We want a small quadcopter with a camera for first-time pilots, teenagers mostly, who'll fly it in the living room and on dry, calm days in the garden. They steer with a handset and watch live video on their phone: 640 x 480 at 25 frames a second, recorded on the phone. I want at least five minutes in the air with the camera running. Plan on 100,000 a year. The craft alone, without handset and charger, should leave the factory for no more than 11 dollars.

To fit the gift box and feel harmless, keep it within 140 mm in width and length over the turning propellers, 60 mm high and 60 g ready to fly. Beginners come down hard, so it has to take a flat landing at 1 m/s, which we count as 10 N on each side of the landing gear, and a 10 N knock from below at any rotor. Nothing may block the picture. The pilot must be able to tell front from back in the air, from above and from below. Battery, camera and propellers have to come off by hand. It has to charge on the USB lead we already sell, which takes one 3.7 V lithium cell on a polarised two-pin plug with 2.0 mm pitch.

We're an ordinary toy factory: our own toolroom, moulding, printing, gluing and board assembly, with sheet metal, die casting, rubber, wire, packaging, motors and cells from suppliers nearby. Use whatever suits.

## Design

**What five minutes and 140 mm leave to work with**

The charging lead fixes the supply: one 3.7 V cell. At 60 g each rotor must lift 15 g to hover, with enough left to climb and correct. A flat landing puts 10 N on each side, and the camera under the craft must not touch the floor. Dry use means that the motors can be open to the air. The price rules out anything that multiplies by four without need.

**Rotors at the corners, lens between them**

A plus layout would put one rotor straight ahead of the camera. With these parts its pod would hang 20 mm above the floor, while the lens looks out at 15.3 mm. The pod's foot would sit about 10 degrees above the lens axis, inside the picture. An X layout puts the front pods 35 mm to either side, almost abreast of the lens, so I take the X.

Neighbouring shafts stand 70 mm apart and the propellers are 56 mm across. That gives 126 mm over the turning blades, 14 mm between neighbours and about 7 mm, seen from above, to the dome. A 46 mm propeller would need 56/46, or 22%, more ideal power for the same lift, and the flight would drop below five minutes.

**A ring round each propeller**

At 19,200 rpm or more a bare blade tip can cut a finger or injure an eye. Each propeller therefore turns inside an ABS ring, 1 mm thick and 2 mm high, 1.5 mm clear of its tips. Four spokes pass more than 1 mm under the blades to a collar that is glued round the top of the pod, so the propeller still pulls off upward. Over the rings the craft measures 70 + 61 = 131 mm. The four guards weigh 2.7 g.

140 mm would allow a ring 7 mm outside the tips. Level with them, it would stand only about 38 degrees above the lens axis, inside the picture of a lens that sees 80 degrees from top to bottom. The front edge of this one is 33.6 mm above the lens and 39.2 mm ahead of it, which makes 40.6 degrees. The spokes lie on the diagonals, and none points straight ahead.

**Direct drive on brushed motors**

Gearing would allow slower, larger propellers. Within 140 mm, rings included, they could grow to about 64 mm on 71 mm centres, which saves some 12% of ideal power. It costs four gear pairs and four more sets of bearings. Brushless motors would need four three-phase controllers. At 11 dollars both lose to a 7 x 20 mm coreless motor with the propeller straight on its 1 mm shaft.

Hover asks for about 0.64 mN m at 19,200 rpm, and the motor is good for 0.9 mN m continuously. Full throttle takes 1 to 1.1 mN m, which is the motor's peak, so it is for short bursts. I estimate 22 to 26 g of thrust a rotor. Even at the 60 g limit that is 88/60 to 104/60, or 1.5 to 1.7 times the weight. The motor's own bronze bushes carry the rotor.

Two propellers turn each way. A small pip under the clockwise blades matches one under the clockwise pods, so that a beginner can put spares on correctly.

**A cell that leaves by the rear**

Hover with the camera on draws about 11.5 W, or 3.1 A at 3.7 V. Without the rings it would be 10.5 W: their 2.7 g on top of 55 g, and some 1% of lift lost on the spokes, ask for 6% more thrust and about 11% more power from the motors. A 300 mAh cell gives 5.2 minutes with a little left in it. A 200 mAh cell would give 3.5.

A hatch in the belly is the obvious way in, but the camera hangs there and would have to come off for every charge. The cell therefore slides in from the rear, into a bay 21 mm wide and 8.2 mm high whose roof is the flight board. Foam pads hold it: 6 mm of cell and 2.5 mm of foam share the 8.2 mm. The supply leads are long enough for the plug to be parted outside the bay. The door is polypropylene, with moulded pins and two spring fingers.

**Two shells, with the lower one as the frame**

The lower shell carries motors, board, cell, camera and skids. The upper one closes the arms into boxes, held by a latch loop at each pod and a screw in each arm. Both are ABS with 1 mm side walls, which is stiff and takes glue. At 100,000 a year injection moulding is the plain choice, and the price asks for moulds without slides. So the cooling vents in the pods are overlaps of one groove from below and one from inside, and the camera's lips have openings above them through which the steel reaches.

Each motor is pressed between four narrow crests set 6.9 mm apart, which grip 10 mm of the 7.0 mm can. The upper collar is bored 7.2 mm, so the top lifts off and leaves motors and leads in place.

**Landing on two bent rods**

Each skid is one polypropylene rod of 3.5 mm with two pegs. Half of the 10 N goes to each peg, at no more than 19 mm of lever from the end of the runner: 5 x 19 = 95 N mm. The 3.4 mm peg has a section modulus of 3.9 mm³, so the stress is about 25 MPa, against some 30 at which polypropylene yields.

At 60 g and 1 m/s the craft brings 30 mJ. If both skids build up evenly to 10 N, they absorb it in 3 mm. The camera hangs 5.3 mm clear.

**A camera that slides off**

The camera has its own case, two ABS halves with two screws. Two runners on its roof slide between rails under the belly and rest on four lips. A spring tongue presses it down with a little over 1 N and catches a post; a tab behind the camera lifts the tongue. The lips are unequal in width, so it goes on one way round only. Screws would be simpler, but the brief wants it off by hand.

**Lights, wires and switch**

Green in front and blue behind tell the pilot which way the craft points. Each arm has a small light strip and a tinted polycarbonate pipe with four domed pins; slots under the arms let light out below.

All motor and lamp leads run inside the arms to keyed sockets on the flight board. Full throttle draws 7 A, far beyond a 0.5 A slide switch. The switch therefore feeds only logic and lamps, 0.12 A. With it off, the gates of the motor transistors are held low and no rotor can turn. The camera's lead plugs in at both ends.

**Putting it together, and taking it apart**

Motors go into the lower shell first, then light strips and nose pad. The flight board, soldered and padded on the bench, is screwed to four posts, and the leads are plugged in from above. The cell slides in from the rear and is plugged in, with its plug laid behind it. The door's pins are laid in open grooves, which the upper shell closes. That shell comes down with its light pipes and guard rings glued on, clicks over the pods and takes four screws from below. Skids, camera and propellers follow. For repair the propellers are pulled off, and the skids too, because their front struts pass under two of the screws; then four screws and four loops open the craft.

**Check against the brief**

- Width and length, 140 mm: met, 126 mm over the turning propellers and 131 mm over their guard rings.
- Height, 60 mm: met, 53.3 mm to the hub tops.
- Mass, 60 g: estimated at 48 to 58 g with the guard rings; to be weighed.
- Flight, five minutes: 5.2 by calculation in hover, with the rings on; to be tested. The margin is thin and climbing eats into it, so a larger cell and bay have to be worked out.
- Video, 640 x 480 at 25 frames a second: the module and Wi-Fi chip are chosen for it; to be tested, above all on a nearly flat cell. Recording is left to the phone's app, which isn't shown here.
- Clear picture: not shown, as no lens angle is specified yet. With a lens that sees up to 80 degrees from top to bottom, or 40 above its axis, pods and skids stand almost abreast of it, the blades stay some 43 degrees above its axis and the guard rings 40.6. That leaves about half a degree, which a slight tilt of the lens in the craft uses up, so a narrower lens must be specified; to be tested.
- Landing at 1 m/s: about 25 MPa in the pegs; to be tested. The margin is thin.
- 10 N knock under a rotor: to be tested.
- Front from back, above and below: colours and slots are there; visibility in daylight is to be tested.
- Battery, camera and propellers off by hand: no tool is needed, with a pull tab on the cell and a release tab for the camera; the force to pull off a propeller isn't known and has to be measured.
- Charging lead: voltage, two poles and 2.0 mm pitch match; the plug's shape, polarity and charging current must still be compared with the lead.
- 11 dollars: not costed; parts and labour have to be priced before release. Brushed motors, direct drive and moulds without slides serve it.

Weak spots that stay open: a landing on one corner, or a fall from a table, can bend a skid for good. 10 N on one peg makes 49 MPa, so rod and pegs must be thicker, or I must ask whether a spare skid will do. The camera runs hot without rotor wash, so it is switched off after a minute on the ground; its temperature by then is to be measured.

The rings guard the tips only: from above and below a finger can still reach a blade. The instructions tell the pilot to stop the rotors from the handset before reaching for the craft. That doesn't remove the hazard: the guards still need bars above and below that keep fingers out, the upper ones removable by hand so that the propellers still come off. Before release, mass, flight time and picture have to be tested with the rings on, and so has a bump against a wall, which may push a ring onto its blades; if it does, the ring must be made stiffer.

design.py (build123d, millimetres) builds the pieces and their assembly, and ends with product, the parts list, where each made piece names the folder of its shop programs. Its other words: bodies: what moves as one, the first standing still; joins: how the copies of a body hold; joints: a tree, each at 0 in the pose drawn; after: joints that move first; holds_by: the pair that keeps a setting, or hand, or load; flexible: thin and springy; stops: copies that meet at the end of a range; cables: drawn only; order: each copy with the way it comes from, and how far; show: about six seconds of the product at work; limbs: a latch, tab or flap that bends as part of its piece; yearly: how many are made in a year; spec: the ratings, loads, sizes and flows of such a product; drives: what moves each axis; balances: it walks, flies, swims or balances. Part 1 of 2:

FILE: design.py
"""Palm-size camera quadcopter: two moulded shells, four direct-drive rotors, loop skids and a clip-on camera."""

from functools import cache
from math import cos, hypot, radians, sin, sqrt, tan

from build123d import *


UP = (Align.CENTER, Align.CENTER, Align.MIN)
DOWN = (Align.CENTER, Align.CENTER, Align.MAX)
SIDES = (1, -1)

# Airframe. The shells, the door and all that they hold are sized from the middle of the seam; the nose points to -y.
SEAM = 38  # above the floor
ROTOR_PITCH = 70
ARM = ROTOR_PITCH / sqrt(2)
ARM_ANGLES = (-135, -45, 45, 135)  # front right, front left, rear left, rear right, as the craft flies
ARM_HALF = 4
ARM_END = 47
NOSE_WAIST = 19.4
SIDE_WAIST = 16.8
WALL, FLOOR, RIB = 1, 1.2, 1
DRAFT = 1
RIB_DRAFT = 0.75
PLAY = 0.2  # between moulded pieces that move on each other
SEAT_PLAY = 0.15  # round a board or bought part in its seat
CRUSH = 0.2  # on the diameter, at the tips of barbs: twice the scatter of moulding

# Upper shell
RIM_H, RIM_R, RIM_DRAFT = 1.4, 1.8, 3
FLANK_ANGLE = 44
DECK_H, DECK_FALL, DECK_EDGE_R = 8.5, 0.137, 1.1  # the deck is a flat cone that falls toward the pods
BAND_AT, BAND_W, BAND_PROUD = 18.7, 3, 0.3
DOME_R, DOME_H, DOME_SPHERE, DOME_EDGE_R, DOME_BLEND = 14.2, 12.1, 22, 1.7, 0.8
SKIRT_R = 7.5
BEAD_R, BEAD_H = 5.75, 4.4
COLLAR_R, COLLAR_H = 5, 8.3
NOSE_HOLE = 3
LOOP_W, LOOP_R, LOOP_T, LOOP_DROP = 6.4, 8.5, 0.9, 3.4
LOOP_ROOT, LOOP_TOP = 2.2, 3.3  # the legs are free from the skirt up to their root: 2.3% strain as they pass the lug
LUG_W, LUG_H, LUG_R, LUG_PLAY = 3.5, 1.9, 7.95, 0.05
CLAMP_Y, CLAMP_W, CLAMP_SQUEEZE = 9.8, 4, 0.12  # a rib that holds the supply leads on the flight board

# Lower shell
KEEL, KEEL_R, KEEL_DRAFT = 4.6, 3, 3
CUP = ((7.4, -0.7), (6.7, -3), (6.25, -5.7), (4.65, -18))  # radius and height
CUP_RIM_R = 7.44
CUP_EDGE_R, CUP_BLEND = 1.4, 2
VENT_W, VENT_TOP, VENT_FOOT = 1.9, -5.7, -12.3
VENT_SUNK = 0.17  # a vent runs out in a shallow recess
LEAD_VENT_FOOT = -15.3  # the inward vent is longer, and gives the motor leads room to turn
GUSSET_W, GUSSET_FROM, GUSSET_DROP = 4.4, 38.8, 7.8
SLOT_W, SLOT_TOP, SPINE_W = 1.2, -2.6, 2
BAY_HALF, BELLY, BELLY_CHAMFER = 10.5, 8.7, 1
BAY_FLOOR = FLOOR - BELLY
TAB_W, TAB_H = 2.8, 0.6  # the root of the spring tongue that catches the camera
SOCKET_X, SOCKET_D, SOCKET_DROP, SOCKET_BLEND = 14.3, 5.8, 12, 1.2
RAIL_X, RAIL_T, RAIL_FROM = 10.1, 1.25, -17
CRADLE_TOP, CRADLE_IN = -2.2, 2.5
PIP_D, PIP_H = 1.4, 0.3  # a pip under the blades and under the cups of the clockwise rotors pairs them

# Camera mount: two runners on the camera slide between the belly's rails and lie on four lips
RUNNER_FROM, RUNNER_TO, RUNNER_T, RUNNER_DRAFT = -11.5, 12, 1.4, 0.55
RUNNER_TOP = -BELLY - PLAY
LIP_WIDTHS = {1: 2, -1: 1.2}  # unequal, so that the camera goes on one way round only
LIP_T, LIP_L, STOP_T = 1.1, 6.5, 1.2
OVERRUN = 0.4  # the camera can go this far past its catch, whose barb swings back as it rides over the post
STOP_AT = RUNNER_TO + OVERRUN
LIP_STARTS = (RUNNER_FROM, STOP_AT - LIP_L)
LEAD_IN, LEAD_IN_L = 0.6, 1.5
# A tongue in the belly presses the camera onto the lips with 1.2 N, and catches a post on its roof
TONGUE_W, TONGUE_T, TONGUE_GAP, TONGUE_PRELOAD = 7, 1.5, 1, 0.35
TONGUE_ROOT, CATCH_Y, TONGUE_TIP = -15, 0, 9.5
TONGUE_FOOT, RELEASE_TOP = -10.9, -10.4  # at the catch, and at the tab, which lifts 2.3 of the 2.9 that it has under the cell
BARB, BARB_RAMP = 0.7, 18
POST_W, POST_L = 3, 1.8

# Skids
ROD_D = 3.5
SKID_Y = -4
SKID_PEG_Y, SKID_HALF_L, SKID_HALF_TRACK, SKID_CORNER_R = 14.5, 25.6, 29.7, 2.6
FLANGE_D, FLANGE_T = 5.4, 1
FLARE_D, FLARE_SHARE = 4.6, 0.3  # a strut thickens toward its flange, over this share of its length
STRUT = (  # control points of a strut's centre line, from the flange down to the runner's corner
    (SOCKET_X, SKID_PEG_Y, SEAM - SOCKET_DROP - FLANGE_T),
    (SOCKET_X, SKID_PEG_Y, 20.5),
    (21.5, 17, 18),
    (SKID_HALF_TRACK, SKID_HALF_L, 10.5),
    (SKID_HALF_TRACK, SKID_HALF_L, ROD_D / 2 + SKID_CORNER_R),
)
PEG_BORE, PEG_L, PEG_PLAY = 3.5, 6, 0.1
PEG_BARBS, PEG_BARB_L, PEG_BARB_W = (1.5, 3, 4.5), 0.8, 0.6
SOCKETS = [(side * SOCKET_X, SKID_Y + end * SKID_PEG_Y) for side in SIDES for end in SIDES]

# Motor: coreless 7 x 20 with a 1 mm shaft
MOTOR_D, MOTOR_L, MOTOR_NOSE = 7, 20, 2.5
SHAFT_D, SHAFT_OUT = 1, 5
MOTOR_LEADS = 1.4  # either side of the axis
MOTOR_FACE = COLLAR_H - WALL - PLAY
COLLAR_BORE = 7.2  # it steadies and traps the can, and lifts off freely
CRADLE_BORE, CREST_W = 6.9, 0.95  # four crests in the cup grip the lower half of the can

# Propellers
PROP_D, PROP_ANGLE = 56, 39
HUB_D, HUB_H, HUB_GAP = 4.3, 6.5, 0.5
HUB_BORE, HUB_FLATS = 1.04, 0.92  # a ground pin forms it within 0.02; three flats grip the shaft, and its floor stops on the shaft's end
HUB_BORE_L = MOTOR_FACE + SHAFT_OUT - COLLAR_H - HUB_GAP
BLADE = (  # radius, chord, angle, thickness, height of the chord's middle over the hub's foot
    (1, 3.6, 24, 1.1, 2.9),
    (3.5, 5.6, 23, 1, 2.5),
    (6, 7, 21, 0.9, 2.2),
    (10, 7.8, 18, 0.85, 2.1),
    (15, 7.6, 15, 0.8, 2.2),
    (20, 6.7, 12.5, 0.8, 2.4),
    (24, 5.3, 11, 0.8, 2.6),
    (26.8, 3.5, 10, 0.8, 2.7),
    (PROP_D / 2, 1.5, 9, 0.75, 2.8),
)
BLADE_CAMBER = 0.06
BLADE_LAND = 0.3  # at the edges; between them a blade is as thin as the mould fills

# Guards: a ring round the tips of each propeller, on four spokes from a collar that is glued round the pod's own
GUARD_GAP, GUARD_T, GUARD_FOOT, GUARD_TOP = 1.5, 1, 10.9, 12.9  # the foot is just below the tips, so that the ring stays above the picture
GUARD_COLLAR_H, GUARD_GLUE, SPOKE_W = 3, 0.05, 1.1

# Lights: four to an arm, on the shoulder that faces forward
LAMPS = [23.4 + 2.6 * k for k in range(4)]  # along the arm
PIPE_ASIDE, PIPE_HOLE, PIPE_D, PIPE_CROWN = 1.75, 1.9, 1.6, 0.5
LAMP_ASIDE = 1.2
BAR_W, BAR_T, BAR_END = 1.9, 1, 1.2
STRIP_FROM, STRIP_TO, STRIP_W, STRIP_Z = 19.4, 32.6, 3.15, -1.7
STRIP_PAD_AT, STRIP_PAD_PITCH = 20.4, 1.2
SPINE_FROM = STRIP_PAD_AT + 1.5  # past the strip's solder joints
ARM_RIBS = ((LAMPS[0] + LAMPS[1]) / 2, (LAMPS[2] + LAMPS[3]) / 2)

# Screws: 1.4 mm tapping screws for plastics
SCREW_D, SCREW_L, SCREW_HEAD_D, SCREW_HEAD_H = 1.4, 4, 2.7, 1.16
PILOT_D, CLEAR_D, BOSS_D, WELL_D = 1.1, 1.6, 3.2, 3.1
SHELL_SCREW_AT, SHELL_SCREW_Z = 36, -3.2
SPINE_TO = SHELL_SCREW_AT - BOSS_D / 2 - SEAT_PLAY  # an arm's spine ends short of the upper shell's boss, which stands on its seat

# Leads, over their insulation: motors AWG 28, lamps AWG 32, cell AWG 22
LEAD_D, LAMP_WIRE_D, CELL_WIRE_D, CAMERA_LEAD_D, ANTENNA_D = 0.8, 0.45, 1.3, 1.6, 0.5
KEEPERS, KEEPER_D, KEEPER_GAP = (SHELL_SCREW_AT - 2.9, SHELL_SCREW_AT + 2.6), 1.2, 0.8  # pins that pinch the motor's leads to the wall, clear of boss and seam

# Flight board
PCB_T = 0.8
BOARD_Z = 0.7
BOARD_TOP = BOARD_Z + PCB_T
BOARD_HALF_W, BOARD_HALF_L, BOARD_WAIST, BOARD_EAR_R, BOARD_CORNER_R = 13, 15.8, 14.9, 2.3, 1
NOTCH_W, NOTCH_FROM = 3.5, 11.2  # the supply leads go down through it into the bay
POSTS = [(side * SOCKET_X, end * (SKID_Y + SKID_PEG_Y)) for side in SIDES for end in SIDES]
ANTENNA_PAD = (-4.4, -8.9)
WIRE_HOLE = 0.6

# Sockets for motors (Pico-EZmate 78171) and lamps (Pico-EZmate Slim 202656): two pins at 1.2 mm, plugged from above
MOTOR_SOCKET_AT, MOTOR_SOCKET = (10.05, 13.2), (4.2, 4.5, 1.4)  # width, length, height
LAMP_SOCKET_AT, LAMP_SOCKET = (4.45, 12.8), (4.5, 4.7, 1.1)
FLAT_PITCH, FLAT_BACK, FLAT_WALL, FLAT_FLOOR = 1.2, 2, 0.5, 0.25

# Slide switch 8.5 x 3.7 with 2 mm of travel
SWITCH_AT = (13, 0)
SWITCH_L, SWITCH_W, SWITCH_H, SWITCH_PIN_PITCH, SWITCH_HOLE = 8.5, 3.7, 3.5, 2.5, 0.9
LEVER_L, LEVER_W, LEVER_H, SWITCH_TRAVEL = 2, 1.5, 4, 2

# Cell: size 602030, with a polarised plug of 2.0 mm pitch
CELL_T, CELL_W, CELL_L = 6, 20, 31.5
CELL_BOARD_W, CELL_BOARD_L, CELL_BOARD_T = 16, 4.5, 3.6
PULL_W, PULL_T, PULL_STUCK, PULL_FOLD = 7, 0.1, 14, 5.6  # the tab that draws the cell out
PAD_L, PAD_W, PAD_T, PAD_R = 20, 5, 2.5, 0.8
BAY_NOSE = -17.7
CELL_REAR = BAY_NOSE + PAD_T + CELL_L
PAD_X, PAD_Y = 5.7, CELL_REAR - (CELL_L + CELL_BOARD_L) / 2  # two pads lie lengthwise under the flight board, and yield 0.3 to the cell
PLUG_W, PLUG_T, PLUG_PITCH, PLUG_HEAD_L, PLUG_NOSE_L, PLUG_SOCKET_L = 6, 3.6, 2, 3, 4.5, 7
PLUG_Y = CELL_REAR + 6  # plug and socket lie across the bay, between the cell and the door
SUPPLY_PAD_Y, SUPPLY_PAD_PITCH, SUPPLY_PAD = 6.9, 2.2, (1.8, 3.4)
COIL_R, COIL_Y, COIL_Z = 4.6, 18.4, -0.8  # the slack of the supply leads lies over the plug
PLUG_TIGHT = 0.04

# Battery door
HINGE_Y, HINGE_Z = 26, -9.6
PIN_D, PIN_X = 1.5, 12.4
GROOVE_W, GROOVE_X, CHEEK_X = 1.75, 12.8, 14
CHEEK_L, CHEEK_DROP = 5, 11.8
CHEEK_TO = HINGE_Y + CHEEK_L / 2
DOOR_HALF = BAY_HALF - 0.3
DOOR_H = -HINGE_Z - PLAY
DOOR_T, DOOR_SWING = 1.6, 256  # it folds under until its grip lies on the belly
FINGER_W, FINGER_L, FINGER_GAP, FINGER_CATCH = 1.2, 8.2, 1, 0.6
GRIP_W, GRIP_T, GRIP_OUT, GRIP_Z = 7, 1.3, 1.6, 6.8
DOOR_LIP, DOOR_LIP_X, DOOR_LIP_W = 0.85, 7.1, 1.6

# Camera, sized from the middle of its seam; it looks along -y
CAMERA_AT = (0, -7, 15.3)
CAMERA_W, CAMERA_H, CAMERA_R, CAMERA_EDGE_R = 24.8, 20, 2.4, 1.3
CAMERA_FRONT = 14
CAMERA_BACK = 11
CONE_FOOT_D, CONE_TIP_D, CONE_L, LENS_HOLE, LENS_GLASS = 14.4, 8.4, 6.3, 5.4, 4.8
KEY_W, KEY_L, KEY_H = 2.4, 4.6, 0.7
CAMERA_SCREWS = [(side * 7.4, 5.2) for side in SIDES]
CAMERA_BOSS_Y = -4.5
CAMERA_VENT_W, CAMERA_VENT_PITCH = 1.4, 2.6
BACK_VENTS = ((5, -1.5, 5), (3, 4.6, 4.6))  # slots in a row, its height and their length
ROOF_VENTS, FLOOR_VENTS, VENT_REACH = (2.9, 5.3), (2.9, 5.3, 7.7), 8  # either side of the middle
LENS_D, LENS_L, HOLDER_W, HOLDER_L = 6, 5.6, 8, 4  # M6 lens in an 8 mm holder
FLEX_W, FLEX_T = 12.5, 0.3  # 24 ways at 0.5 mm
VIDEO_W, VIDEO_FROM, VIDEO_TO, VIDEO_TOP = 21.6, -12.9, 9.9, -5.1
VIDEO_PLAY, VIDEO_GROOVE_L = 0.04, 5.5  # at each side, so that the case takes the jack's push
FPC_W, FPC_L, FPC_H, FPC_SLOT, FPC_MOUTH = 15, 3.6, 2, 1.4, -7.6
JACK_Z = -2.7
JACK_PLUG_D, JACK_CAP_D, JACK_PLUG_OUT, JACK_CAP_L = 5.6, 4.2, 1.6, 2.2
JACK_D, JACK_L, JACK_SOCKET_L, JACK_SOCKET_W = 2.5, 11, 11, 4.8  # 2.5 mm three-pole jack
BOOT_D, BOOT_L, BOOT_LEAN = 3.2, 7.5, 80

# Camera socket on the flight board: PicoBlade, three pins at 1.25 mm
PICO_AT = (-13.5, 0)
PICO_L, PICO_W, PICO_H, PICO_PITCH, PICO_HOLE = 5.5, 3.2, 4.2, 1.25, 0.5
PICO_ROW = PICO_W / 2 - 1.15  # the pins stand off the middle of the body

ARMS = [Rot(0, 0, angle) for angle in ARM_ANGLES]
PODS = [arm * Pos(ARM, 0) for arm in ARMS]
LIT_SIDES = [-1 if abs(angle) < 90 else 1 for angle in ARM_ANGLES]
LAMP_ROWS = [arm * Pos(0, side * LAMP_ASIDE) for arm, side in zip(ARMS, LIT_SIDES)]
PIPE_ROWS = [arm * Pos(0, side * PIPE_ASIDE) for arm, side in zip(ARMS, LIT_SIDES)]
CAMERA_RISE = CAMERA_AT[2] - SEAM
POST_TOP = TONGUE_FOOT + TONGUE_PRELOAD - CAMERA_RISE
SPIN = (1, -1, 1, -1)  # 1: anticlockwise seen from above


def slope(degrees):
    return tan(radians(degrees))


# ---------------------------------------------------------------- Skin


def waist_line(waist):
    """The edge between two arms, on the +y side: an arc that runs out into the flanks of both."""
    radius = (waist - sqrt(2) * ARM_HALF) / (sqrt(2) - 1)
    x, y, run = radius / sqrt(2), waist + radius * (1 - 1 / sqrt(2)), ARM_END - 10
    with BuildLine() as edge:
        Line((-run, y + run - x), (-x, y))
        ThreePointArc((-x, y), (0, waist), (x, y))
        Line((x, y), (run, y + run - x))
    return edge.wire()


def cross(blank, flank):
    """Carves the four-armed plan out of a round blank. flank: the cutter's section, its x measured outward from the seam's edge."""
    with BuildPart() as body:
        add(blank)
        for turn, waist in ((0, NOSE_WAIST), (90, SIDE_WAIST), (180, NOSE_WAIST), (270, SIDE_WAIST)):
            path = waist_line(waist).rotate(Axis.Z, turn)
            start = Plane(path @ 0, x_dir=Vector(1, 1).rotate(Axis.Z, turn), z_dir=path % 0)
            sweep(start * flank, path, mode=Mode.SUBTRACT)
    return min(body.solids(), key=lambda solid: solid.center().length)


def flank_section(knee, lean, angle, radius, wall, reach):
    """The side of a shell: it leans in by lean up to the height knee (negative: downward), and turns by a radius to angle from the level."""
    way = 1 if knee > 0 else -1
    corner = Vector(-abs(knee) * slope(lean), knee)
    along, inward = Vector(sin(radians(lean)), -way * cos(radians(lean))), Vector(-cos(radians(angle)), way * sin(radians(angle)))
    corner += (along + inward) * (wall / along.cross(inward).length)
    start, end = corner + along * (abs(knee) + 3), corner + inward * reach
    with BuildSketch() as section:
        with BuildLine():
            FilletPolyline(start, corner, end, radius=radius - wall)
            Polyline(end, (end.X, end.Y + 6 * way), (2, end.Y + 6 * way), (2, start.Y), start)
        make_face()
    return section.face()


def deck_height(radius):
    return DECK_H - DECK_FALL * radius


def lead_wall(k, along):
    """How far from the middle of arm k its inner wall stands, on the side without lamps, where the motor's leads lie."""
    waist = NOSE_WAIST if ARM_ANGLES[k] > 0 else SIDE_WAIST
    radius = (waist - sqrt(2) * ARM_HALF) / (sqrt(2) - 1)
    short = max((waist + radius) / sqrt(2) - along, 0)
    return ARM_HALF + radius - sqrt((radius + WALL) ** 2 - short**2)


def shoulder_height(along, aside, waist):
    """The top of an arm at a point on the side that faces this waist."""
    radius = (waist - sqrt(2) * ARM_HALF) / (sqrt(2) - 1)
    centre = (waist + radius) / sqrt(2)
    return min(deck_height(along), RIM_H + (hypot(centre - along, centre - aside) - radius) * slope(FLANK_ANGLE))


@cache
def upper_hull(wall=0):
    """Deck and arms of the upper shell; with wall, the same so much further in."""
    foot = -1 if wall > 0 else 0
    with BuildPart() as blank:
        with BuildSketch(Plane.XZ):
            Polygon((0, foot), (ARM_END, foot), (ARM_END, deck_height(ARM_END) - wall), (5, deck_height(5) - wall), (0, deck_height(5) - wall), align=None)
        revolve(axis=Axis.Z)
    with BuildPart() as hull:
        add(cross(blank.part.rotate(Axis.Z, 45), flank_section(RIM_H, RIM_DRAFT, FLANK_ANGLE, RIM_R, wall, 9.5)))
        if wall <= 0:
            on_deck = lambda p: abs(p.Z + wall - deck_height(sqrt(p.X**2 + p.Y**2))) < 0.01 and 8 < sqrt(p.X**2 + p.Y**2) < ARM_END - 0.1
            level = lambda edge: abs(abs((edge @ 0.5).X) - abs((edge @ 0.5).Y)) > 0.1
            fillet(hull.edges().filter_by(lambda edge: on_deck(edge @ 0.5) and level(edge)), DECK_EDGE_R)
    return hull.part


def dome(wall=0):
    sphere, radius = DOME_SPHERE - wall, DOME_R - wall
    height = lambda r: DOME_H - DOME_SPHERE + sqrt(sphere**2 - r**2)
    foot = 2 if wall == 0 else -1
    with BuildPart() as cap:
        with BuildSketch(Plane.XZ) as section:
            with BuildLine():
                Polyline((0, height(0)), (0, foot), (radius + (height(radius) - foot) * slope(2), foot), (radius, height(radius)))
                RadiusArc((0, height(0)), (radius, height(radius)), sphere)
            make_face()
            fillet(section.vertices().sort_by(Axis.Y)[-2], DOME_EDGE_R - wall)
        revolve(axis=Axis.Z)
    return cap.part


def collar():
    """The black top of a pod: skirt, bead and motor collar."""
    with BuildPart() as pod:
        with BuildSketch(Plane.XZ) as section:
            with BuildLine():
                Polyline((COLLAR_R, BEAD_H), (COLLAR_R - (COLLAR_H - BEAD_H) * slope(DRAFT), COLLAR_H), (0, COLLAR_H), (0, 0), (SKIRT_R, 0), (SKIRT_R - 0.03, 0.6))
                ThreePointArc((SKIRT_R - 0.03, 0.6), (SKIRT_R - 0.5, 2), (BEAD_R + 0.2, BEAD_H - 1))
                ThreePointArc((BEAD_R + 0.2, BEAD_H - 1), (BEAD_R - 0.1, BEAD_H - 0.3), (COLLAR_R, BEAD_H))
            make_face()
            fillet(section.vertices().group_by(Axis.Y)[-1].sort_by(Axis.X)[-1], 0.7)
        revolve(axis=Axis.Z)
    return pod.part


LEG_INSIDE = [(LOOP_R - LOOP_T, 0), (LOOP_R - LOOP_T - 0.05, 1), (LOOP_R - LOOP_T - 0.45, LOOP_ROOT)]


def latch_loop():
    """A U that hangs from the top of the skirt at the arm's tip and takes the lug of the cup."""
    lean = LOOP_DROP * slope(RIB_DRAFT)
    with BuildPart() as loop:
        with BuildSketch(Plane.XZ):
            outside = [(LOOP_R - lean, -LOOP_DROP), (LOOP_R, 0), (LOOP_R - 0.05, 1.2), (LOOP_R - 0.6, LOOP_ROOT + 0.5), (BEAD_R, LOOP_TOP), (BEAD_R + 0.4, LOOP_ROOT)]
            Polygon((LOOP_R - LOOP_T + lean, -LOOP_DROP), *outside, *LEG_INSIDE[::-1], align=None)
        revolve(axis=Axis.Z)
        with BuildSketch(Plane.YZ) as outline:
            half = LOOP_W / 2
            Polygon((0.06 - half, -LOOP_DROP), (half - 0.06, -LOOP_DROP), (half, 0), (half - 0.1, LOOP_TOP), (0.1 - half, LOOP_TOP), (-half, 0), align=None)
            fillet(outline.vertices().group_by(Axis.Y)[0], 0.7)
        extrude(amount=2 * LOOP_R, mode=Mode.INTERSECT)
        add(loop_window(), mode=Mode.SUBTRACT)
    return loop.part


def loop_window():
    with BuildPart() as window:
        with BuildSketch(Plane.YZ) as outline:
            half, foot = LUG_W / 2 + PLAY, -LUG_H - LUG_PLAY
            Polygon((-half, foot), (half, foot), (half + 0.08, LOOP_TOP + 1), (-half - 0.08, LOOP_TOP + 1), align=None)
            fillet(outline.vertices().group_by(Axis.Y)[0], 0.3)
        extrude(amount=LOOP_R + 1)
    return window.part


def leg_rooms():
    """Notches in the skirt, hidden behind the legs of a loop, which leave them free to bend"""
    inner, outer = LUG_W / 2 + PLAY - 0.1, LOOP_W / 2 + 0.1
    with BuildPart() as rooms:
        with BuildSketch(Plane.XZ):
            Polygon((BEAD_R - 0.5, -1), (LEG_INSIDE[0][0], -1), *LEG_INSIDE, (BEAD_R - 0.5, LOOP_ROOT), align=None)
        revolve(axis=Axis.Z)
        with Locations(*[(SKIRT_R, side * (inner + outer) / 2, -1) for side in SIDES]):
            add(drafted(SKIRT_R, outer - inner + 0.08, LOOP_ROOT + 2), mode=Mode.INTERSECT)
    return rooms.part


@cache
def upper_skin():
    with BuildPart() as bands:
        with Locations(*[arm * Pos(BAND_AT, 0) for arm in ARMS]):
            Box(BAND_W, 26, DECK_H, align=UP)
        add(upper_hull(-BAND_PROUD), mode=Mode.INTERSECT)
    with BuildPart() as skin:
        add(upper_hull())
        add(dome())
        on_foot = lambda p: DOME_R - 0.1 < hypot(p.X, p.Y) < DOME_R + 0.3 and p.Z < deck_height(DOME_R) + 0.1
        fillet(skin.edges().filter_by(lambda edge: edge.geom_type != GeomType.LINE and all(on_foot(edge @ t) for t in (0, 0.5, 1))), DOME_BLEND)
        add(bands.part)
        with Locations(*PODS):
            add(collar())
        # Eave over the battery door
        with BuildSketch():
            with Locations((0, CHEEK_TO)):
                RectangleRounded(2 * CHEEK_X, CHEEK_TO - NOSE_WAIST + 0.8, 0.6, align=(Align.CENTER, Align.MAX))
        extrude(amount=FLOOR, taper=2)
    return skin.part


@cache
def lower_hull(wall=0):
    with BuildPart() as blank:
        floor = FLOOR * wall / WALL - KEEL
        with Locations((0, 0, floor)):
            Cylinder(ARM_END, (wall > 0) - floor, align=UP)
    return cross(blank.part, flank_section(-KEEL, KEEL_DRAFT, 0, KEEL_R, wall, KEEL_R + 0.5))


@cache
def belly(wall=0):
    """The battery bay: its front wall is the nose's own, and it is open to the rear."""
    half, foot, radius = BAY_HALF + WALL - wall, FLOOR * wall / WALL - BELLY, (NOSE_WAIST - sqrt(2) * ARM_HALF) / (sqrt(2) - 1)
    top, corner = (1 if wall else 0), BELLY_CHAMFER - 0.6 * wall
    with BuildPart() as bay:
        with BuildSketch(Plane.XZ.offset(-(CHEEK_TO + 1 if wall else HINGE_Y - 1))) as section:
            lean = (top - foot) * slope(RIB_DRAFT)
            Polygon((-half, foot), (half, foot), (half + lean, top), (-half - lean, top), align=None)
            chamfer(section.vertices().group_by(Axis.Y)[0], corner)
        extrude(amount=3 * NOSE_WAIST)
        with BuildSketch(Plane.YZ):
            face = lambda z: wall / cos(radians(KEEL_DRAFT)) - NOSE_WAIST - z * slope(KEEL_DRAFT)
            Polygon((face(2), 2), (-NOSE_WAIST - radius, 2), (-NOSE_WAIST - radius, -BELLY - 1), (face(-BELLY - 1), -BELLY - 1), align=None)
        revolve(axis=Axis((0, -NOSE_WAIST - radius, 0), (0, 0, 1)), mode=Mode.SUBTRACT)
    return bay.part


def cup(wall=0):
    """The white foot of a pod, with the gusset that takes the motor's leads up into the arm."""
    rim, flare, waist, foot = [(r - wall * 1.12, z) for r, z in CUP]
    foot, top = (foot[0] + wall * 0.12, foot[1] + FLOOR * wall / WALL), (1 if wall else 0)
    with BuildPart() as pod:
        with BuildSketch(Plane.XZ) as section:
            with BuildLine():
                ThreePointArc(rim, flare, waist)
                Polyline(waist, foot, (0, foot[1]), (0, top), (rim[0] + (CUP_RIM_R - CUP[0][0]) * (1 + top / -rim[1]), top), rim)
            make_face()
            fillet(section.vertices().group_by(Axis.Y)[0].sort_by(Axis.X)[-1], CUP_EDGE_R - wall)
        revolve(axis=Axis.Z)
    with BuildPart() as gusset:
        start, rise = GUSSET_FROM - ARM, wall * 1.25
        with BuildSketch(Plane.XZ):
            Polygon((start - 2, 1.2 - KEEL + rise), (-4.5, -GUSSET_DROP - 0.6 + rise), (-4.5, 1.2 - KEEL + rise), align=None)
        extrude(amount=GUSSET_W, both=True)
        with BuildSketch(Plane.YZ):
            half = GUSSET_W / 2 - wall
            Polygon((-half - 0.1, 0), (0.3 - half, -10), (half - 0.3, -10), (half + 0.1, 0), align=None)
        extrude(amount=-ARM, mode=Mode.INTERSECT)
    return pod.part + gusset.part


@cache
def lower_body(wall=0):
    with BuildPart() as body:
        add(lower_hull(wall))
        add(belly(wall))
        with Locations(*PODS):
            add(cup(wall))
        if not wall:  # the arms blend into the cups
            seen = lambda edge: [(pod.inverse() * Pos(edge @ 0.5)).position for pod in PODS]
            fillet(body.edges().filter_by(lambda edge: any(-6.5 < p.X < -5.5 and GUSSET_W / 2 + 0.3 < abs(p.Y) < ARM_HALF + 0.1 and p.Z < -0.05 for p in seen(edge))), CUP_BLEND)
    return body.part


def lug():
    with BuildPart() as catch:
        with BuildSketch(Plane.XZ):
            Polygon((6.3, -LUG_H), (LUG_R, -LUG_H), (LUG_R, -LUG_H + 0.6), (CUP_RIM_R + 0.03, 0), (6.9, 0), align=None)
        revolve(axis=Axis.Z)
        Box(2 * LUG_R, LUG_W, 2 * LUG_H + 1, align=(Align.MIN, Align.CENTER, Align.CENTER), mode=Mode.INTERSECT)
    return catch.part


def camera_box(length, wall=0):
    """One half of the camera's case, drafted from the seam along -y (negative length: along +y)."""
    with BuildPart() as box:
        with BuildSketch(Plane.XZ):
            RectangleRounded(CAMERA_W - 2 * wall, CAMERA_H - 2 * wall, CAMERA_R - wall)
        extrude(amount=abs(length) - wall, dir=(0, -1 if length > 0 else 1, 0), taper=DRAFT)
        fillet(box.faces().sort_by(Axis.Y)[0 if length > 0 else -1].edges(), CAMERA_EDGE_R - wall)
    return box.part


# ---------------------------------------------------------------- Propellers and skids


def blade_point(station, share, hand, skin=0):
    """A point of a blade's section: share runs from -1 at the trailing to 1 at the leading edge; skin is 1 on the back, -1 on the face."""
    radius, chord, angle, thick, height = station
    along, fullness = share * chord / 2, 1 - share ** (8 if share > 0 else 4)  # a round nose and a tapered tail
    rise = BLADE_CAMBER * chord * (1 - share**2) + skin * (BLADE_LAND + (thick - BLADE_LAND) * fullness) / 2
    return Vector(radius, hand * along * cos(radians(angle)), height + along * sin(radians(angle)) + rise)


def blade_section(station, hand):
    back, face = ([blade_point(station, sin(radians(angle)), hand, skin) for angle in range(-90, 91, 18)] for skin in SIDES)
    with BuildLine() as outline:
        Spline(back)
        Line(back[-1], face[-1])
        Spline(face[::-1])
        Line(face[0], back[0])
    return Face(outline.wire())


def propeller(hand):
    """hand 1 turns anticlockwise seen from above, -1 clockwise."""
    with BuildPart() as blade:
        loft([blade_section(station, hand) for station in BLADE])
    with BuildPart() as prop:
        with BuildSketch(Plane.XZ):
            with BuildLine():
                Polyline((0, HUB_H), (0, 0), (HUB_D / 2 + 0.04, 0), (HUB_D / 2, HUB_H - HUB_D / 2))
                RadiusArc((0, HUB_H), (HUB_D / 2, HUB_H - HUB_D / 2), HUB_D / 2)
            make_face()
        revolve(axis=Axis.Z)
        with PolarLocations(0, 2):
            add(blade.part)
        with BuildSketch():
            Circle(HUB_BORE / 2)
            RegularPolygon(HUB_FLATS / 2, 3, major_radius=False, mode=Mode.INTERSECT)
        extrude(amount=HUB_BORE_L, mode=Mode.SUBTRACT)
        Cone(HUB_BORE / 2 + 0.3, HUB_FLATS / 2 - 0.05, 0.4, align=UP, mode=Mode.SUBTRACT)
    return prop.part


def make_propeller_ccw():
    return propeller(1)


def make_propeller_cw():
    with BuildPart() as prop:
        mirror(propeller(1), Plane.XZ)
        with PolarLocations(BLADE[2][0], 2):  # the pip of the clockwise rotors
            with Locations((0, 0, blade_point(BLADE[2], 0, -1).Z)):
                add(boss(PIP_D, -PIP_H - BLADE[2][3] / 2 - 0.1, 5))
    return prop.part


def make_guard():
    """Its origin is on the seam, under the rotor. It narrows upward throughout, and its mould parts along the underside."""
    ring, bore, top = PROP_D / 2 + GUARD_GAP, COLLAR_R + GUARD_GLUE, BEAD_H + GUARD_COLLAR_H
    lean, root, rim = (GUARD_TOP - GUARD_FOOT) * slope(RIB_DRAFT), bore + WALL / 2, ring + GUARD_T - 0.1
    with BuildPart() as spoke:  # it passes under the blades, and turns up outside their tips
        with BuildSketch(Plane.XZ):
            Polygon((root, top - 1.9), (rim, GUARD_FOOT - 2.8), (rim, GUARD_FOOT + 0.4), (ring + 0.1, GUARD_FOOT + 0.4), (PROP_D / 2 + 0.5, GUARD_FOOT - 1.4), (root, top - 0.1), align=None)
        extrude(amount=SPOKE_W, both=True)
        with Locations((0, 0, BEAD_H)):
            add(drafted(3 * ring, SPOKE_W, GUARD_TOP - BEAD_H), mode=Mode.INTERSECT)
    with BuildPart() as guard:
        with BuildSketch(Plane.XZ):
            Polygon((ring, GUARD_FOOT), (ring + GUARD_T, GUARD_FOOT), (ring + GUARD_T - lean, GUARD_TOP), (ring + lean, GUARD_TOP), align=None)
            Polygon((bore, BEAD_H), (bore + WALL, BEAD_H), (bore + WALL - GUARD_COLLAR_H * slope(RIB_DRAFT), top), (bore - GUARD_COLLAR_H * slope(DRAFT), top), align=None)
        revolve(axis=Axis.Z)
        with PolarLocations(0, 4):
            add(spoke.part)
    return guard.part


def strut_line():
    with BuildLine() as line:
        Bezier(STRUT)
    return line.edge()


def peg(diameter, length):
    """A slightly tapered pin on z = 0, with this diameter at its root"""
    with BuildPart() as pin:
        Cone(diameter / 2, diameter / 2 - length * slope(RIB_DRAFT), length, align=UP)
    return pin.part


def make_skid():
    x, y, z = STRUT[-1]
    bore = lambda height: PEG_BORE / 2 - height * slope(RIB_DRAFT)
    with BuildPart() as barbs:  # four narrow rows, whose tips crush in the socket without spreading it
        with BuildSketch(Plane.XZ):
            for at in PEG_BARBS:
                Polygon((0, at), (bore(at) + CRUSH / 2, at), (bore(at) - PEG_PLAY, at + PEG_BARB_L), (0, at + PEG_BARB_L), align=None)
        revolve(axis=Axis.Z)
        with BuildSketch():
            Rectangle(2 * PEG_BORE, PEG_BARB_W)
            Rectangle(PEG_BARB_W, 2 * PEG_BORE)
        extrude(amount=PEG_L, mode=Mode.INTERSECT)
    with BuildPart() as skid:
        line = strut_line()
        for share in (k / 20 for k in range(21)):
            with BuildSketch(Plane(line @ share, x_dir=Vector(0, 1, 0).cross(line % share), z_dir=line % share)):
                Circle((ROD_D + (FLARE_D - ROD_D) * max(1 - share / FLARE_SHARE, 0) ** 2) / 2)
        loft()
        with BuildSketch(Plane.XY.offset(z)):
            with Locations((x, y)):
                Circle(ROD_D / 2)
        revolve(axis=Axis((x, y - SKID_CORNER_R, z), (-1, 0, 0)), revolution_arc=90)
        with BuildSketch(Plane.XZ):
            with Locations((x, ROD_D / 2)):
                Circle(ROD_D / 2)
        extrude(amount=SKID_CORNER_R - y)
        with Locations((SOCKET_X, SKID_PEG_Y, SEAM - SOCKET_DROP)):
            Cylinder(FLANGE_D / 2, FLANGE_T, align=DOWN)
            add(peg(PEG_BORE - PEG_PLAY, PEG_L))
            Cone((PEG_BORE - PEG_PLAY) / 2 + 0.25, (PEG_BORE - PEG_PLAY) / 2 - 0.1, 0.5, align=UP)  # eases the peg's root
            add(barbs.part)
        chamfer(skid.edges().group_by(Axis.Z)[-1], 0.3)
        mirror(about=Plane.XZ)
    return skid.part


# ---------------------------------------------------------------- Shells


def drafted(length, width, height, draft=RIB_DRAFT):
    """A rib or block that stands on z = 0 and narrows toward its free end; a negative height hangs down."""
    with BuildPart() as block:
        with BuildSketch():
            Rectangle(length, width)
        extrude(amount=abs(height), dir=(0, 0, 1 if height > 0 else -1), taper=draft)
    return block.part


def boss(diameter, height, draft=RIB_DRAFT):
    """A round post on z = 0 with this diameter at its free end; a negative height hangs down."""
    root, tip = diameter / 2 + abs(height) * slope(draft), diameter / 2
    with BuildPart() as post:
        if height > 0:
            Cone(root, tip, height, align=UP)
        else:
            Cone(tip, root, -height, align=DOWN)
    return post.part


def pilot(depth):
    """The hole for a tapping screw, from z = 0 downward, with its lead-in."""
    with BuildPart() as hole:
        Cone(PILOT_D / 2 - (depth - 2) * slope(RIB_DRAFT), PILOT_D / 2 + 2 * slope(RIB_DRAFT), depth, align=DOWN)
        Cone(PILOT_D / 2, SCREW_D / 2 + 0.05, 0.3, align=DOWN)
    return hole.part


def collar_room(grow=0):
    """The inside of a collar: a lead-in, and the bore for the top of the motor"""
    bore, roof = COLLAR_BORE / 2 + grow, COLLAR_H - WALL + grow
    skirt = SKIRT_R - WALL + grow
    with BuildPart() as room:
        with BuildSketch(Plane.XZ):
            with BuildLine():
                knee = (BEAD_R - 0.6 + grow, BEAD_H - 1.5 + grow / 2)
                Polyline(knee, (bore + 0.4, BEAD_H - 0.4 + grow / 2), (bore, BEAD_H + 0.2), (bore, roof), (0, roof), (0, -1), (skirt + 0.05, -1), (skirt - 0.03, 0.5))
                ThreePointArc((skirt - 0.03, 0.5), (skirt - 0.45, 1.7), knee)
            make_face()
        revolve(axis=Axis.Z)
    return room.part


@cache
def upper_room(grow=0):
    with BuildPart() as room:
        add(upper_hull(WALL - grow))
        add(dome(WALL - grow))
        with Locations(*PODS):
            add(collar_room(grow))
    return room.part


@cache
def make_upper_shell():
    seat = SHELL_SCREW_Z + WALL
    with BuildPart() as ribs:  # they stiffen the arms and stop the light pipes
        with Locations(*[arm * Pos(at, 0, DECK_H) for arm in ARMS for at in ARM_RIBS]):
            add(drafted(RIB + 0.25, 18, BAR_T - DECK_H))
        add(upper_hull(WALL / 2), mode=Mode.INTERSECT)
    with BuildPart() as clamp:
        with Locations((0, CLAMP_Y, DOME_H)):
            add(drafted(CLAMP_W, RIB + 0.45, BOARD_TOP + CELL_WIRE_D - CLAMP_SQUEEZE - DOME_H))
        add(dome(WALL / 2), mode=Mode.INTERSECT)
    with BuildPart() as shell:
        add(upper_skin())
        add(upper_room(), mode=Mode.SUBTRACT)
        add(ribs.part)
        add(clamp.part)
        with Locations(*PODS):
            add(leg_rooms(), mode=Mode.SUBTRACT)
            add(latch_loop())
        # Screw bosses
        root = deck_height(SHELL_SCREW_AT) - WALL + 0.35
        with Locations(*[arm * Pos(SHELL_SCREW_AT, 0, root) for arm in ARMS]):
            add(boss(BOSS_D, seat - root))
        with Locations(*[arm * Location((SHELL_SCREW_AT, 0, seat), (180, 0, 0)) for arm in ARMS]):
            add(pilot(root - 0.5 - seat), mode=Mode.SUBTRACT)
        # Legs that keep the door's pins in their grooves, and the lips that it shuts against
        with Locations(*[(side * (GROOVE_X - 0.85), HINGE_Y, 0.2) for side in SIDES]):
            add(drafted(1.45, GROOVE_W, HINGE_Z + PIN_D / 2 + PLAY - 0.2))
        with Locations(*[(side * DOOR_LIP_X, HINGE_Y - (DOOR_T + WALL) / 2 - 0.02, 0.2) for side in SIDES]):
            add(drafted(DOOR_LIP_W, WALL, -DOOR_LIP - 0.2))
        with Locations(*[row * Pos(at, 0, BAR_T) for row in PIPE_ROWS for at in LAMPS]):
            Cylinder(PIPE_HOLE / 2, DECK_H, align=UP, mode=Mode.SUBTRACT)
        with Locations(*PODS):
            Cylinder(NOSE_HOLE / 2, COLLAR_H + 1, align=UP, mode=Mode.SUBTRACT)
    return shell.part


def vent_steel(outer, top, foot):
    """A cup's vent is the overlap of a groove from below (outer) and a groove from inside, so that it needs no slide."""
    (r_top, z_top), (r_foot, z_foot) = CUP[2:]
    shut = r_foot + (r_top - r_foot) * (foot - z_foot) / (z_top - z_foot) - VENT_SUNK
    lean = lambda z: shut + (z - foot) * slope(RIB_DRAFT)
    with BuildPart() as steel:
        with BuildSketch(Plane.XZ):
            if outer:
                Polygon((lean(foot - 2), foot - 2), (SKIRT_R, foot - 2), (SKIRT_R, top), (lean(top), top), align=None)
            else:
                Polygon((MOTOR_D / 2, foot), (shut, foot), (lean(-2), -2), (MOTOR_D / 2, -2), align=None)
        extrude(amount=VENT_W, both=True)
        with Locations((0, 0, foot - 2 if outer else -2)):
            add(drafted(3 * SKIRT_R, VENT_W + 0.2, top - foot + 2 if outer else foot + 2), mode=Mode.INTERSECT)
    return steel.part


@cache
def cup_vents(outer):
    """Four to a cup; the one that looks inward ends under the gusset."""
    with BuildPart() as vents:
        with PolarLocations(0, 3, -90, 270):
            add(vent_steel(outer, VENT_TOP, VENT_FOOT))
        with Locations(Rot(0, 0, 180)):
            add(vent_steel(outer, -GUSSET_DROP - 0.2, LEAD_VENT_FOOT))
    return vents.part


def cradle():
    """Four ribs in a cup: the motor stands on their steps, clear of its leads, and is pressed between their crests"""
    step, bore = MOTOR_FACE - MOTOR_L, MOTOR_D / 2 + 0.1
    floor = CUP[3][1] + WALL / 2
    with BuildPart() as rib:
        with BuildSketch(Plane.XZ):
            outside = [(CUP[3][0] - WALL - 0.2, floor), (CUP[3][0] - WALL / 2, floor + 1), (CUP[2][0] - WALL / 2, CUP[2][1]), (CUP[1][0] - WALL / 2, CUP[1][1])]
            Polygon(*outside, (bore + 0.7, CRADLE_TOP), (bore + 0.12, CRADLE_TOP - 0.6), (bore, step), (CRADLE_IN + 0.08, step), (CRADLE_IN, floor), align=None)
        extrude(amount=RIB, both=True)
        with Locations((0, 0, floor - 1)):
            add(drafted(3 * SKIRT_R, RIB + 0.6, -floor), mode=Mode.INTERSECT)
    with BuildPart() as crest:  # its flanks are drafted; its narrow land is not
        with BuildSketch(Plane.XY.offset(step)):
            with Locations((CRADLE_BORE / 2 + 0.4, 0)):
                Rectangle(CREST_W, CREST_W, rotation=45)
        extrude(amount=MOTOR_L / 2, taper=RIB_DRAFT)
        extrude(crest.faces().sort_by(Axis.Z)[-1], 0.4, taper=30)
        split(bisect_by=Plane.YZ.offset(CRADLE_BORE / 2))
    with BuildPart() as ribs:
        with PolarLocations(0, 4, 45):
            add(rib.part + crest.part)
    return ribs.part


def arm_slots():
    """Rows of slots under the lamps; the front sockets take the place of the inner ones."""
    with BuildPart() as slots:
        for arm, angle, lit in zip(ARMS, ARM_ANGLES, LIT_SIDES):
            places = [(at, side) for at in LAMPS[2:] for side in SIDES]
            places += [(at, lit) for at in LAMPS[:2] if angle > 0]
            with Locations(*[arm * Pos(at, side * (SPINE_W / 2 + 2.8), -KEEL - 0.5) for at, side in places]):
                add(drafted(SLOT_W, 5.6, KEEL + 0.5 + SLOT_TOP, DRAFT))
    return slots.part


def screw_wells():
    """Under the arms, for the heads of the shell screws"""
    with BuildPart() as wells:
        with Locations(*[arm * Pos(SHELL_SCREW_AT, 0, -KEEL - 0.5) for arm in ARMS]):
            add(boss(WELL_D, KEEL + 0.5 + SHELL_SCREW_Z))
    return wells.part


def runner_taper(y):
    """How far each face of a runner has drawn in at y."""
    return (y - RUNNER_FROM) * slope(RUNNER_DRAFT)


def lip_top(y):
    return RUNNER_TOP - RUNNER_T + runner_taper(y)


def lips():
    """They follow the draft of the runners; each begins with a lead-in, and the rear ones turn up into the camera's stops"""
    root = 0.3 - BELLY
    with BuildPart() as shelves:
        for side, width in LIP_WIDTHS.items():
            for start in LIP_STARTS:
                end, foot, inner = start + LIP_L, lip_top(start) - LIP_T, RAIL_X - width - runner_taper(start)
                with BuildSketch(Plane.YZ.offset(side * inner)):
                    ramp, lean = start + LEAD_IN_L, (root - foot) * slope(RIB_DRAFT)
                    heel = [(end, foot)] if start == RUNNER_FROM else [(end + STOP_T, foot), (end + STOP_T + lean, root), (end + lean, root)]
                    Polygon((start, foot), *heel, (end, lip_top(end)), (ramp, lip_top(ramp)), (start, lip_top(start) - LEAD_IN), align=None)
                extrude(amount=RAIL_X + 0.3 - inner, dir=(side, 0, 0))
    return shelves.part


def lip_windows():
    """Openings in the bay's floor over the lips"""
    with BuildPart() as windows:
        for side, width in LIP_WIDTHS.items():
            for start in LIP_STARTS:
                inner, foot = RAIL_X - width - runner_taper(start) - 0.05, lip_top(start) - LEAD_IN - 0.1
                with Locations((side * (inner + RAIL_X + 0.1) / 2, start + LIP_L / 2, BAY_FLOOR + 1)):
                    add(drafted(RAIL_X + 0.1 - inner, LIP_L + 0.2, foot - BAY_FLOOR - 1))
    return windows.part


def door_room():
    """The room between the cheeks in which the door swings, and the grooves for its pins"""
    half = lambda z: BAY_HALF + (z - BAY_FLOOR) * slope(RIB_DRAFT)
    with BuildPart() as room:
        with BuildSketch(Plane.XZ.offset(DOOR_T / 2 + PLAY - HINGE_Y)):
            Polygon((-half(-CHEEK_DROP), -CHEEK_DROP), (half(-CHEEK_DROP), -CHEEK_DROP), (half(1), 1), (-half(1), 1), align=None)
        extrude(amount=-CHEEK_L)
        with BuildSketch(Plane.YZ):
            with BuildLine():
                r, lean = GROOVE_W / 2, (1 - HINGE_Z) * slope(RIB_DRAFT)
                Polyline((HINGE_Y - r, HINGE_Z), (HINGE_Y - r - lean, 1), (HINGE_Y + r + lean, 1), (HINGE_Y + r, HINGE_Z))
                ThreePointArc((HINGE_Y - r, HINGE_Z), (HINGE_Y, HINGE_Z - r), (HINGE_Y + r, HINGE_Z))
            make_face()
        extrude(amount=GROOVE_X + 1, both=True)
        with Locations((0, HINGE_Y, 1)):
            add(drafted(2 * GROOVE_X, 10, -CHEEK_DROP - 2), mode=Mode.INTERSECT)
    return room.part


def tongue_room():
    """The opening in the bay's floor into which the camera's tongue lifts, without touching the cell"""
    with BuildPart() as room:
        with Locations((0, (TONGUE_ROOT + TONGUE_TIP + TONGUE_GAP) / 2, BAY_FLOOR + 0.5)):
            add(drafted(TONGUE_W + 2 * TONGUE_GAP, TONGUE_TIP + TONGUE_GAP - TONGUE_ROOT, RELEASE_TOP - BAY_FLOOR - 1))
    return room.part


def tongue():
    """Drawn as moulded. Its barb has a long ramp and a square back; a finger on the tab behind the camera lifts it clear"""
    root, crest, barb = -BELLY - TAB_H, CATCH_Y - 0.05, TONGUE_FOOT - BARB
    ramp, step = crest - 0.4 - (BARB + 0.3) / slope(BARB_RAMP), CATCH_Y + POST_L + 0.5
    with BuildPart() as spring:
        with BuildSketch(Plane.YZ):
            under = [(TONGUE_ROOT - 2, -BELLY), (TONGUE_ROOT - 1.4, root), (TONGUE_ROOT, root), (ramp, TONGUE_FOOT + 0.3), (crest - 0.4, barb), (crest, barb), (crest, TONGUE_FOOT), (step, TONGUE_FOOT)]
            tab = [(step + 2, RELEASE_TOP - 1.1), (TONGUE_TIP - 0.4, RELEASE_TOP - 1.4), (TONGUE_TIP, RELEASE_TOP - 1), (TONGUE_TIP, RELEASE_TOP - 0.3), (TONGUE_TIP - 0.6, RELEASE_TOP)]
            Polygon(*under, *tab, (CATCH_Y, TONGUE_FOOT + TONGUE_T), (TONGUE_ROOT, root + TONGUE_T), (TONGUE_ROOT - 2, root + TONGUE_T), align=None)
        extrude(amount=TONGUE_W / 2, both=True)
    with BuildPart() as tab:  # under the nose
        with Locations((0, (TONGUE_ROOT - NOSE_WAIST) / 2, 0.3 - BELLY)):
            add(drafted(TAB_W, TONGUE_ROOT + NOSE_WAIST - 1, -TAB_H - 0.3, 3))
    return spring.part + tab.part


def floor_openings():
    """For the switch's lever and the camera's plug"""
    with BuildPart() as openings:
        with Locations((*SWITCH_AT, -KEEL - 0.5)):
            add(drafted(LEVER_W + 1, LEVER_L + SWITCH_TRAVEL + 1, 2.2))
        with Locations((*PICO_AT, -KEEL - 0.5)):
            add(drafted(PICO_W + 0.4, PICO_L + 0.6, 2.9))
    return openings.part


@cache
def lower_skin():
    root, rear = BAY_FLOOR + 0.2, STOP_AT + STOP_T + 0.2
    with BuildPart() as sockets:  # for the skids; they blend into the keel
        add(lower_hull())
        with Locations(*[(x, y, -1.5) for x, y in SOCKETS]):
            add(boss(SOCKET_D - 0.15, 1.5 - SOCKET_DROP))
        on_root = lambda p: p.Z < -1.6 and any(0.05 < hypot(p.X - x, p.Y - y) - (SOCKET_D - 0.15) / 2 < 0.15 for x, y in SOCKETS)
        fillet(sockets.edges().filter_by(lambda edge: edge.geom_type != GeomType.LINE and on_root(edge @ 0.5)), SOCKET_BLEND)
    with BuildPart() as rails:  # they guide the camera, and open toward the front
        with BuildSketch(Plane.XY.offset(root)):
            outer = RAIL_X + RAIL_T
            Polygon((RAIL_X + LEAD_IN, RAIL_FROM), (outer, RAIL_FROM), (outer, rear), (RAIL_X, rear), (RAIL_X, RAIL_FROM + LEAD_IN_L), align=None)
        extrude(amount=SOCKET_DROP + root, dir=(0, 0, -1), taper=RIB_DRAFT)
        mirror(about=Plane.YZ)
    with BuildPart() as skin:
        add(lower_body())
        add(sockets.part)
        with Locations(*PODS):
            add(lug())
        with Locations(*[pod * Pos(0, 0, CUP[3][1]) for pod, way in zip(PODS, SPIN) if way < 0]):
            add(boss(PIP_D, -PIP_H, 5))
        with Locations(*[(x * (RAIL_X + 2.2) / SOCKET_X, y, -KEEL / 2) for x, y in SOCKETS]):
            add(drafted(3, SOCKET_D - 1.6, KEEL / 2 - SOCKET_DROP))
        add(rails.part)
        # Cheeks of the battery door
        with BuildSketch():
            with Locations(*[(side * (CHEEK_X + BAY_HALF - PLAY) / 2, HINGE_Y) for side in SIDES]):
                RectangleRounded(CHEEK_X - BAY_HALF + PLAY, CHEEK_L, 0.6)
        extrude(amount=-CHEEK_DROP, taper=RIB_DRAFT)
    return skin.part

@cache
def make_lower_shell():
    floor, seat, strip_top = WALL / 2 - KEEL, SHELL_SCREW_Z + WALL, STRIP_Z + PCB_T
    with BuildPart() as arm_ribs:  # seats of the light strips and bosses of the shell screws
        with Locations(*[arm * Pos(at, 0, floor) for arm in ARMS for at in ARM_RIBS]):
            add(drafted(RIB + 0.2, 16, STRIP_Z - floor))
        with Locations(*[arm * Pos((SPINE_FROM + SPINE_TO) / 2, 0, floor) for arm in ARMS]):  # a spine makes up for the slots
            add(drafted(SPINE_TO - SPINE_FROM, SPINE_W - 0.4, STRIP_Z - SEAT_PLAY - floor))
        seat_half = STRIP_W / 2 + SEAT_PLAY
        for row, out in zip(LAMP_ROWS, LIT_SIDES):
            for y, width in ((-out * (seat_half + RIB / 2), RIB), (out * (seat_half + 2.5), 5)):
                with Locations(*[row * Pos(at, y, STRIP_Z) for at in ARM_RIBS]):
                    add(drafted(RIB, width, PCB_T))
            with Locations(row * Pos(STRIP_FROM - SEAT_PLAY - 0.6, 0, floor)):
                add(drafted(1.2, 2.4, strip_top - floor))
            with Locations(row * Pos(STRIP_TO + SEAT_PLAY + 0.75, out * 1.2, floor)):
                add(drafted(1.5, 5, strip_top - floor))
        with Locations(*[arm * Pos(SHELL_SCREW_AT, 0, floor) for arm in ARMS]):
            add(drafted(WELL_D + 2 * WALL, 2 * ARM_HALF, seat - floor))
        with Locations(*[arm * Pos(at, -lit * (lead_wall(k, at) - KEEPER_GAP - KEEPER_D / 2), floor) for k, (arm, lit) in enumerate(zip(ARMS, LIT_SIDES)) for at in KEEPERS]):
            add(boss(KEEPER_D, -0.4 - floor))
            with Locations((0, 0, -0.4 - floor)):
                Cone(KEEPER_D / 2, KEEPER_D / 2 - 0.25, 0.4, align=UP)
        add(lower_hull(WALL / 2), mode=Mode.INTERSECT)
    with BuildPart() as shell:
        add(lower_skin())
        add(lower_body(WALL), mode=Mode.SUBTRACT)
        add(arm_ribs.part)
        with Locations(*PODS):
            add(cup_vents(True), mode=Mode.SUBTRACT)
            add(cup_vents(False), mode=Mode.SUBTRACT)
            add(cradle())
        add(arm_slots(), mode=Mode.SUBTRACT)
        add(screw_wells(), mode=Mode.SUBTRACT)
        with Locations(*[arm * Pos(SHELL_SCREW_AT, 0) for arm in ARMS]):
            Cylinder(CLEAR_D / 2, KEEL, align=DOWN, mode=Mode.SUBTRACT)
        # Posts of the flight board
        with Locations(*[(x, y, floor + 0.2) for x, y in POSTS]):
            add(boss(BOSS_D, BOARD_Z - floor - 0.2))
        with Locations(*[(x, y, BOARD_Z) for x, y in POSTS]):
            add(pilot(BOARD_Z + KEEL - FLOOR - 0.1), mode=Mode.SUBTRACT)
        # Bores for the skids' pegs
        with Locations(*[(x, y, -SOCKET_DROP) for x, y in SOCKETS]):
            add(peg(PEG_BORE, SOCKET_DROP - KEEL - 0.5), mode=Mode.SUBTRACT)
            Cone(PEG_BORE / 2 + 0.25, PEG_BORE / 2 - 0.1, 0.5, align=UP, mode=Mode.SUBTRACT)
        # Ribs that take the thumb's push off the switch's pins, and ribs for the cell's nose pad
        with Locations(*[(SWITCH_AT[0], SWITCH_AT[1] + end * (SWITCH_L / 2 + SEAT_PLAY + 0.7), floor) for end in SIDES]):
            add(drafted(2.6, 1.4, BOARD_Z - 1.4 - floor))
        for x, wall in ((3.8, 0.7 - NOSE_WAIST), (7.8, -NOSE_WAIST)):
            with Locations(*[(side * x, (BAY_NOSE + wall) / 2, BAY_FLOOR - 0.1) for side in SIDES]):
                add(drafted(RIB + 0.3, BAY_NOSE - wall, PAD_W))
        for opening in (tongue_room(), lip_windows(), door_room(), floor_openings()):
            add(opening, mode=Mode.SUBTRACT)
        with Locations((0, TONGUE_TIP, BAY_FLOOR - 2 * PULL_T)):  # channel for the cell's tab
            Box(PULL_W + 1, CHEEK_TO - TONGUE_TIP, 1, align=(Align.CENTER, Align.MIN, Align.MIN), mode=Mode.SUBTRACT)
        add(lips())
        add(tongue())
    return shell.part


def make_battery_door():
    """On its hinge line. The two edge fingers click into the grooves of the cheeks, over a gentle ramp to shut and a steep one to open"""
    catch = BAY_HALF - BAY_FLOOR * slope(RIB_DRAFT) + FINGER_CATCH
    with BuildPart() as door:
        Box(2 * DOOR_HALF, DOOR_T, DOOR_H, align=UP)
        with Locations(*[(side * (DOOR_HALF - FINGER_W - FINGER_GAP / 2), 0, DOOR_H) for side in SIDES]):
            Box(FINGER_GAP, DOOR_T, FINGER_L, align=DOWN, mode=Mode.SUBTRACT)
        with BuildSketch(Plane.XY.offset(DOOR_H)):
            root = DOOR_HALF - FINGER_W
            Polygon((root, -1.2), (DOOR_HALF, -1.2), (catch, 0), (catch, 0.58), (DOOR_HALF, 1.27), (root, 1.27), align=None)
            mirror(about=Plane.YZ)
        extrude(amount=-1.2)
        Cylinder(DOOR_T / 2, 2 * DOOR_HALF, rotation=(0, 90, 0))
        Cylinder(PIN_D / 2, 2 * PIN_X, rotation=(0, 90, 0))
        with Locations(Location((0, 0, GRIP_Z), (-90, 0, 0))):
            add(drafted(GRIP_W, GRIP_T, DOOR_T / 2 + GRIP_OUT, 2))
    return door.part


def light_pipe(waist):
    """A clear bar with a domed pin over each lamp, and two legs that keep the light strip in its seat; its origin is under the first pin."""
    first, length = LAMPS[0], LAMPS[-1] - LAMPS[0]
    with BuildPart() as pipe:
        with Locations((length / 2, 0)):
            add(drafted(length + 2 * BAR_END, BAR_W, BAR_T, DRAFT))
        with Locations(*[(at - first, 0) for at in ARM_RIBS]):
            add(drafted(1.2, BAR_W - 0.4, STRIP_Z + PCB_T + SEAT_PLAY, DRAFT))
        for at in LAMPS:
            top, r = shoulder_height(at, PIPE_ASIDE, waist), PIPE_D / 2
            with BuildSketch(Plane.XZ.shift_origin((at - first, 0, 0))):
                with BuildLine():
                    Polyline((0, top + PIPE_CROWN), (0, BAR_T), (r + (top - BAR_T) * slope(RIB_DRAFT), BAR_T), (r, top))
                    TangentArc((0, top + PIPE_CROWN), (r, top), tangent=(1, 0))
                make_face()
            revolve(axis=Axis((at - first, 0, 0), (0, 0, 1)))
    return pipe.part


def make_green_light_pipe():
    return light_pipe(NOSE_WAIST)


def make_blue_light_pipe():
    return light_pipe(SIDE_WAIST)


def make_foam_pad():
    with BuildPart() as pad:  # soft, self-adhesive, and faced with a slip film
        with BuildSketch():
            RectangleRounded(PAD_L, PAD_W, PAD_R)
        extrude(amount=PAD_T)
    return pad.part


# ---------------------------------------------------------------- Camera

FORWARD, BACKWARD = Rot(90, 0, 0), Rot(-90, 0, 0)  # turn a feature's z onto -y or +y
LENS_FRONT = WALL - CAMERA_FRONT - CONE_L
JACK_FACE = -VIDEO_W / 2 - 0.5
JACK_PLACE = Location((JACK_FACE, 0, JACK_Z), (0, -90, 0))


def lens_cone(wall=0):
    face, tip = -CAMERA_FRONT, -CAMERA_FRONT - CONE_L
    radius = lambda y: (CONE_FOOT_D + (CONE_TIP_D - CONE_FOOT_D) * (face - y) / CONE_L) / 2 - 1.1 * wall
    with BuildPart() as cone:
        with BuildSketch() as section:
            if wall:  # with the seat of the lens barrel
                seat, front = LENS_D / 2 + 0.1 + WALL - wall, tip + wall
                Polygon((0, front), (seat, front), (seat, front + 2), (radius(front + 3), front + 3), (radius(face + 1.5), face + 1.5), (0, face + 1.5), align=None)
            else:
                Polygon((0, tip), (radius(tip), tip), (radius(face + 0.3), face + 0.3), (0, face + 0.3), align=None)
                fillet(section.vertices().group_by(Axis.Y)[0].sort_by(Axis.X)[-1], 1.2)
        revolve(axis=Axis.Y)
    return cone.part


def board_rails(root, tip):
    """Two grooves for the edges of the video board, from an end wall at y = root to y = tip"""
    turn, middle = (BACKWARD if tip > root else FORWARD), VIDEO_TOP - PCB_T / 2
    with BuildPart() as rails:
        with Locations(*[Pos(side * (VIDEO_W / 2 + 0.1), root, middle + level * (0.5 + RIB / 2)) * turn for side in SIDES for level in SIDES]):
            add(drafted(1.8, RIB + 0.12, abs(tip - root)))
        with Locations(*[Pos(side * (VIDEO_W / 2 + VIDEO_PLAY + 0.5), root, middle) * turn for side in SIDES]):  # their floors locate it sideways
            add(drafted(1, 2, abs(tip - root) - 0.6))
    return rails.part


def holder_ribs():
    """They keep the sensor upright"""
    x, start, root = HOLDER_W / 2 + 0.1, LENS_FRONT + 2.2, WALL / 2 - CAMERA_FRONT
    with BuildPart() as ribs:
        with BuildSketch():
            Polygon((x, start), (x + 0.6, start), (CONE_FOOT_D / 2 - 0.4, root), (CONE_FOOT_D / 2 - 0.5, root + 2.5), (x + 0.09, root + 2.5), align=None)
            mirror(about=Plane.YZ)
        extrude(amount=RIB, both=True)
        with Locations(Pos(0, start) * BACKWARD):
            add(drafted(2 * CONE_FOOT_D, RIB + 0.15, CONE_L + 1), mode=Mode.INTERSECT)
    return ribs.part
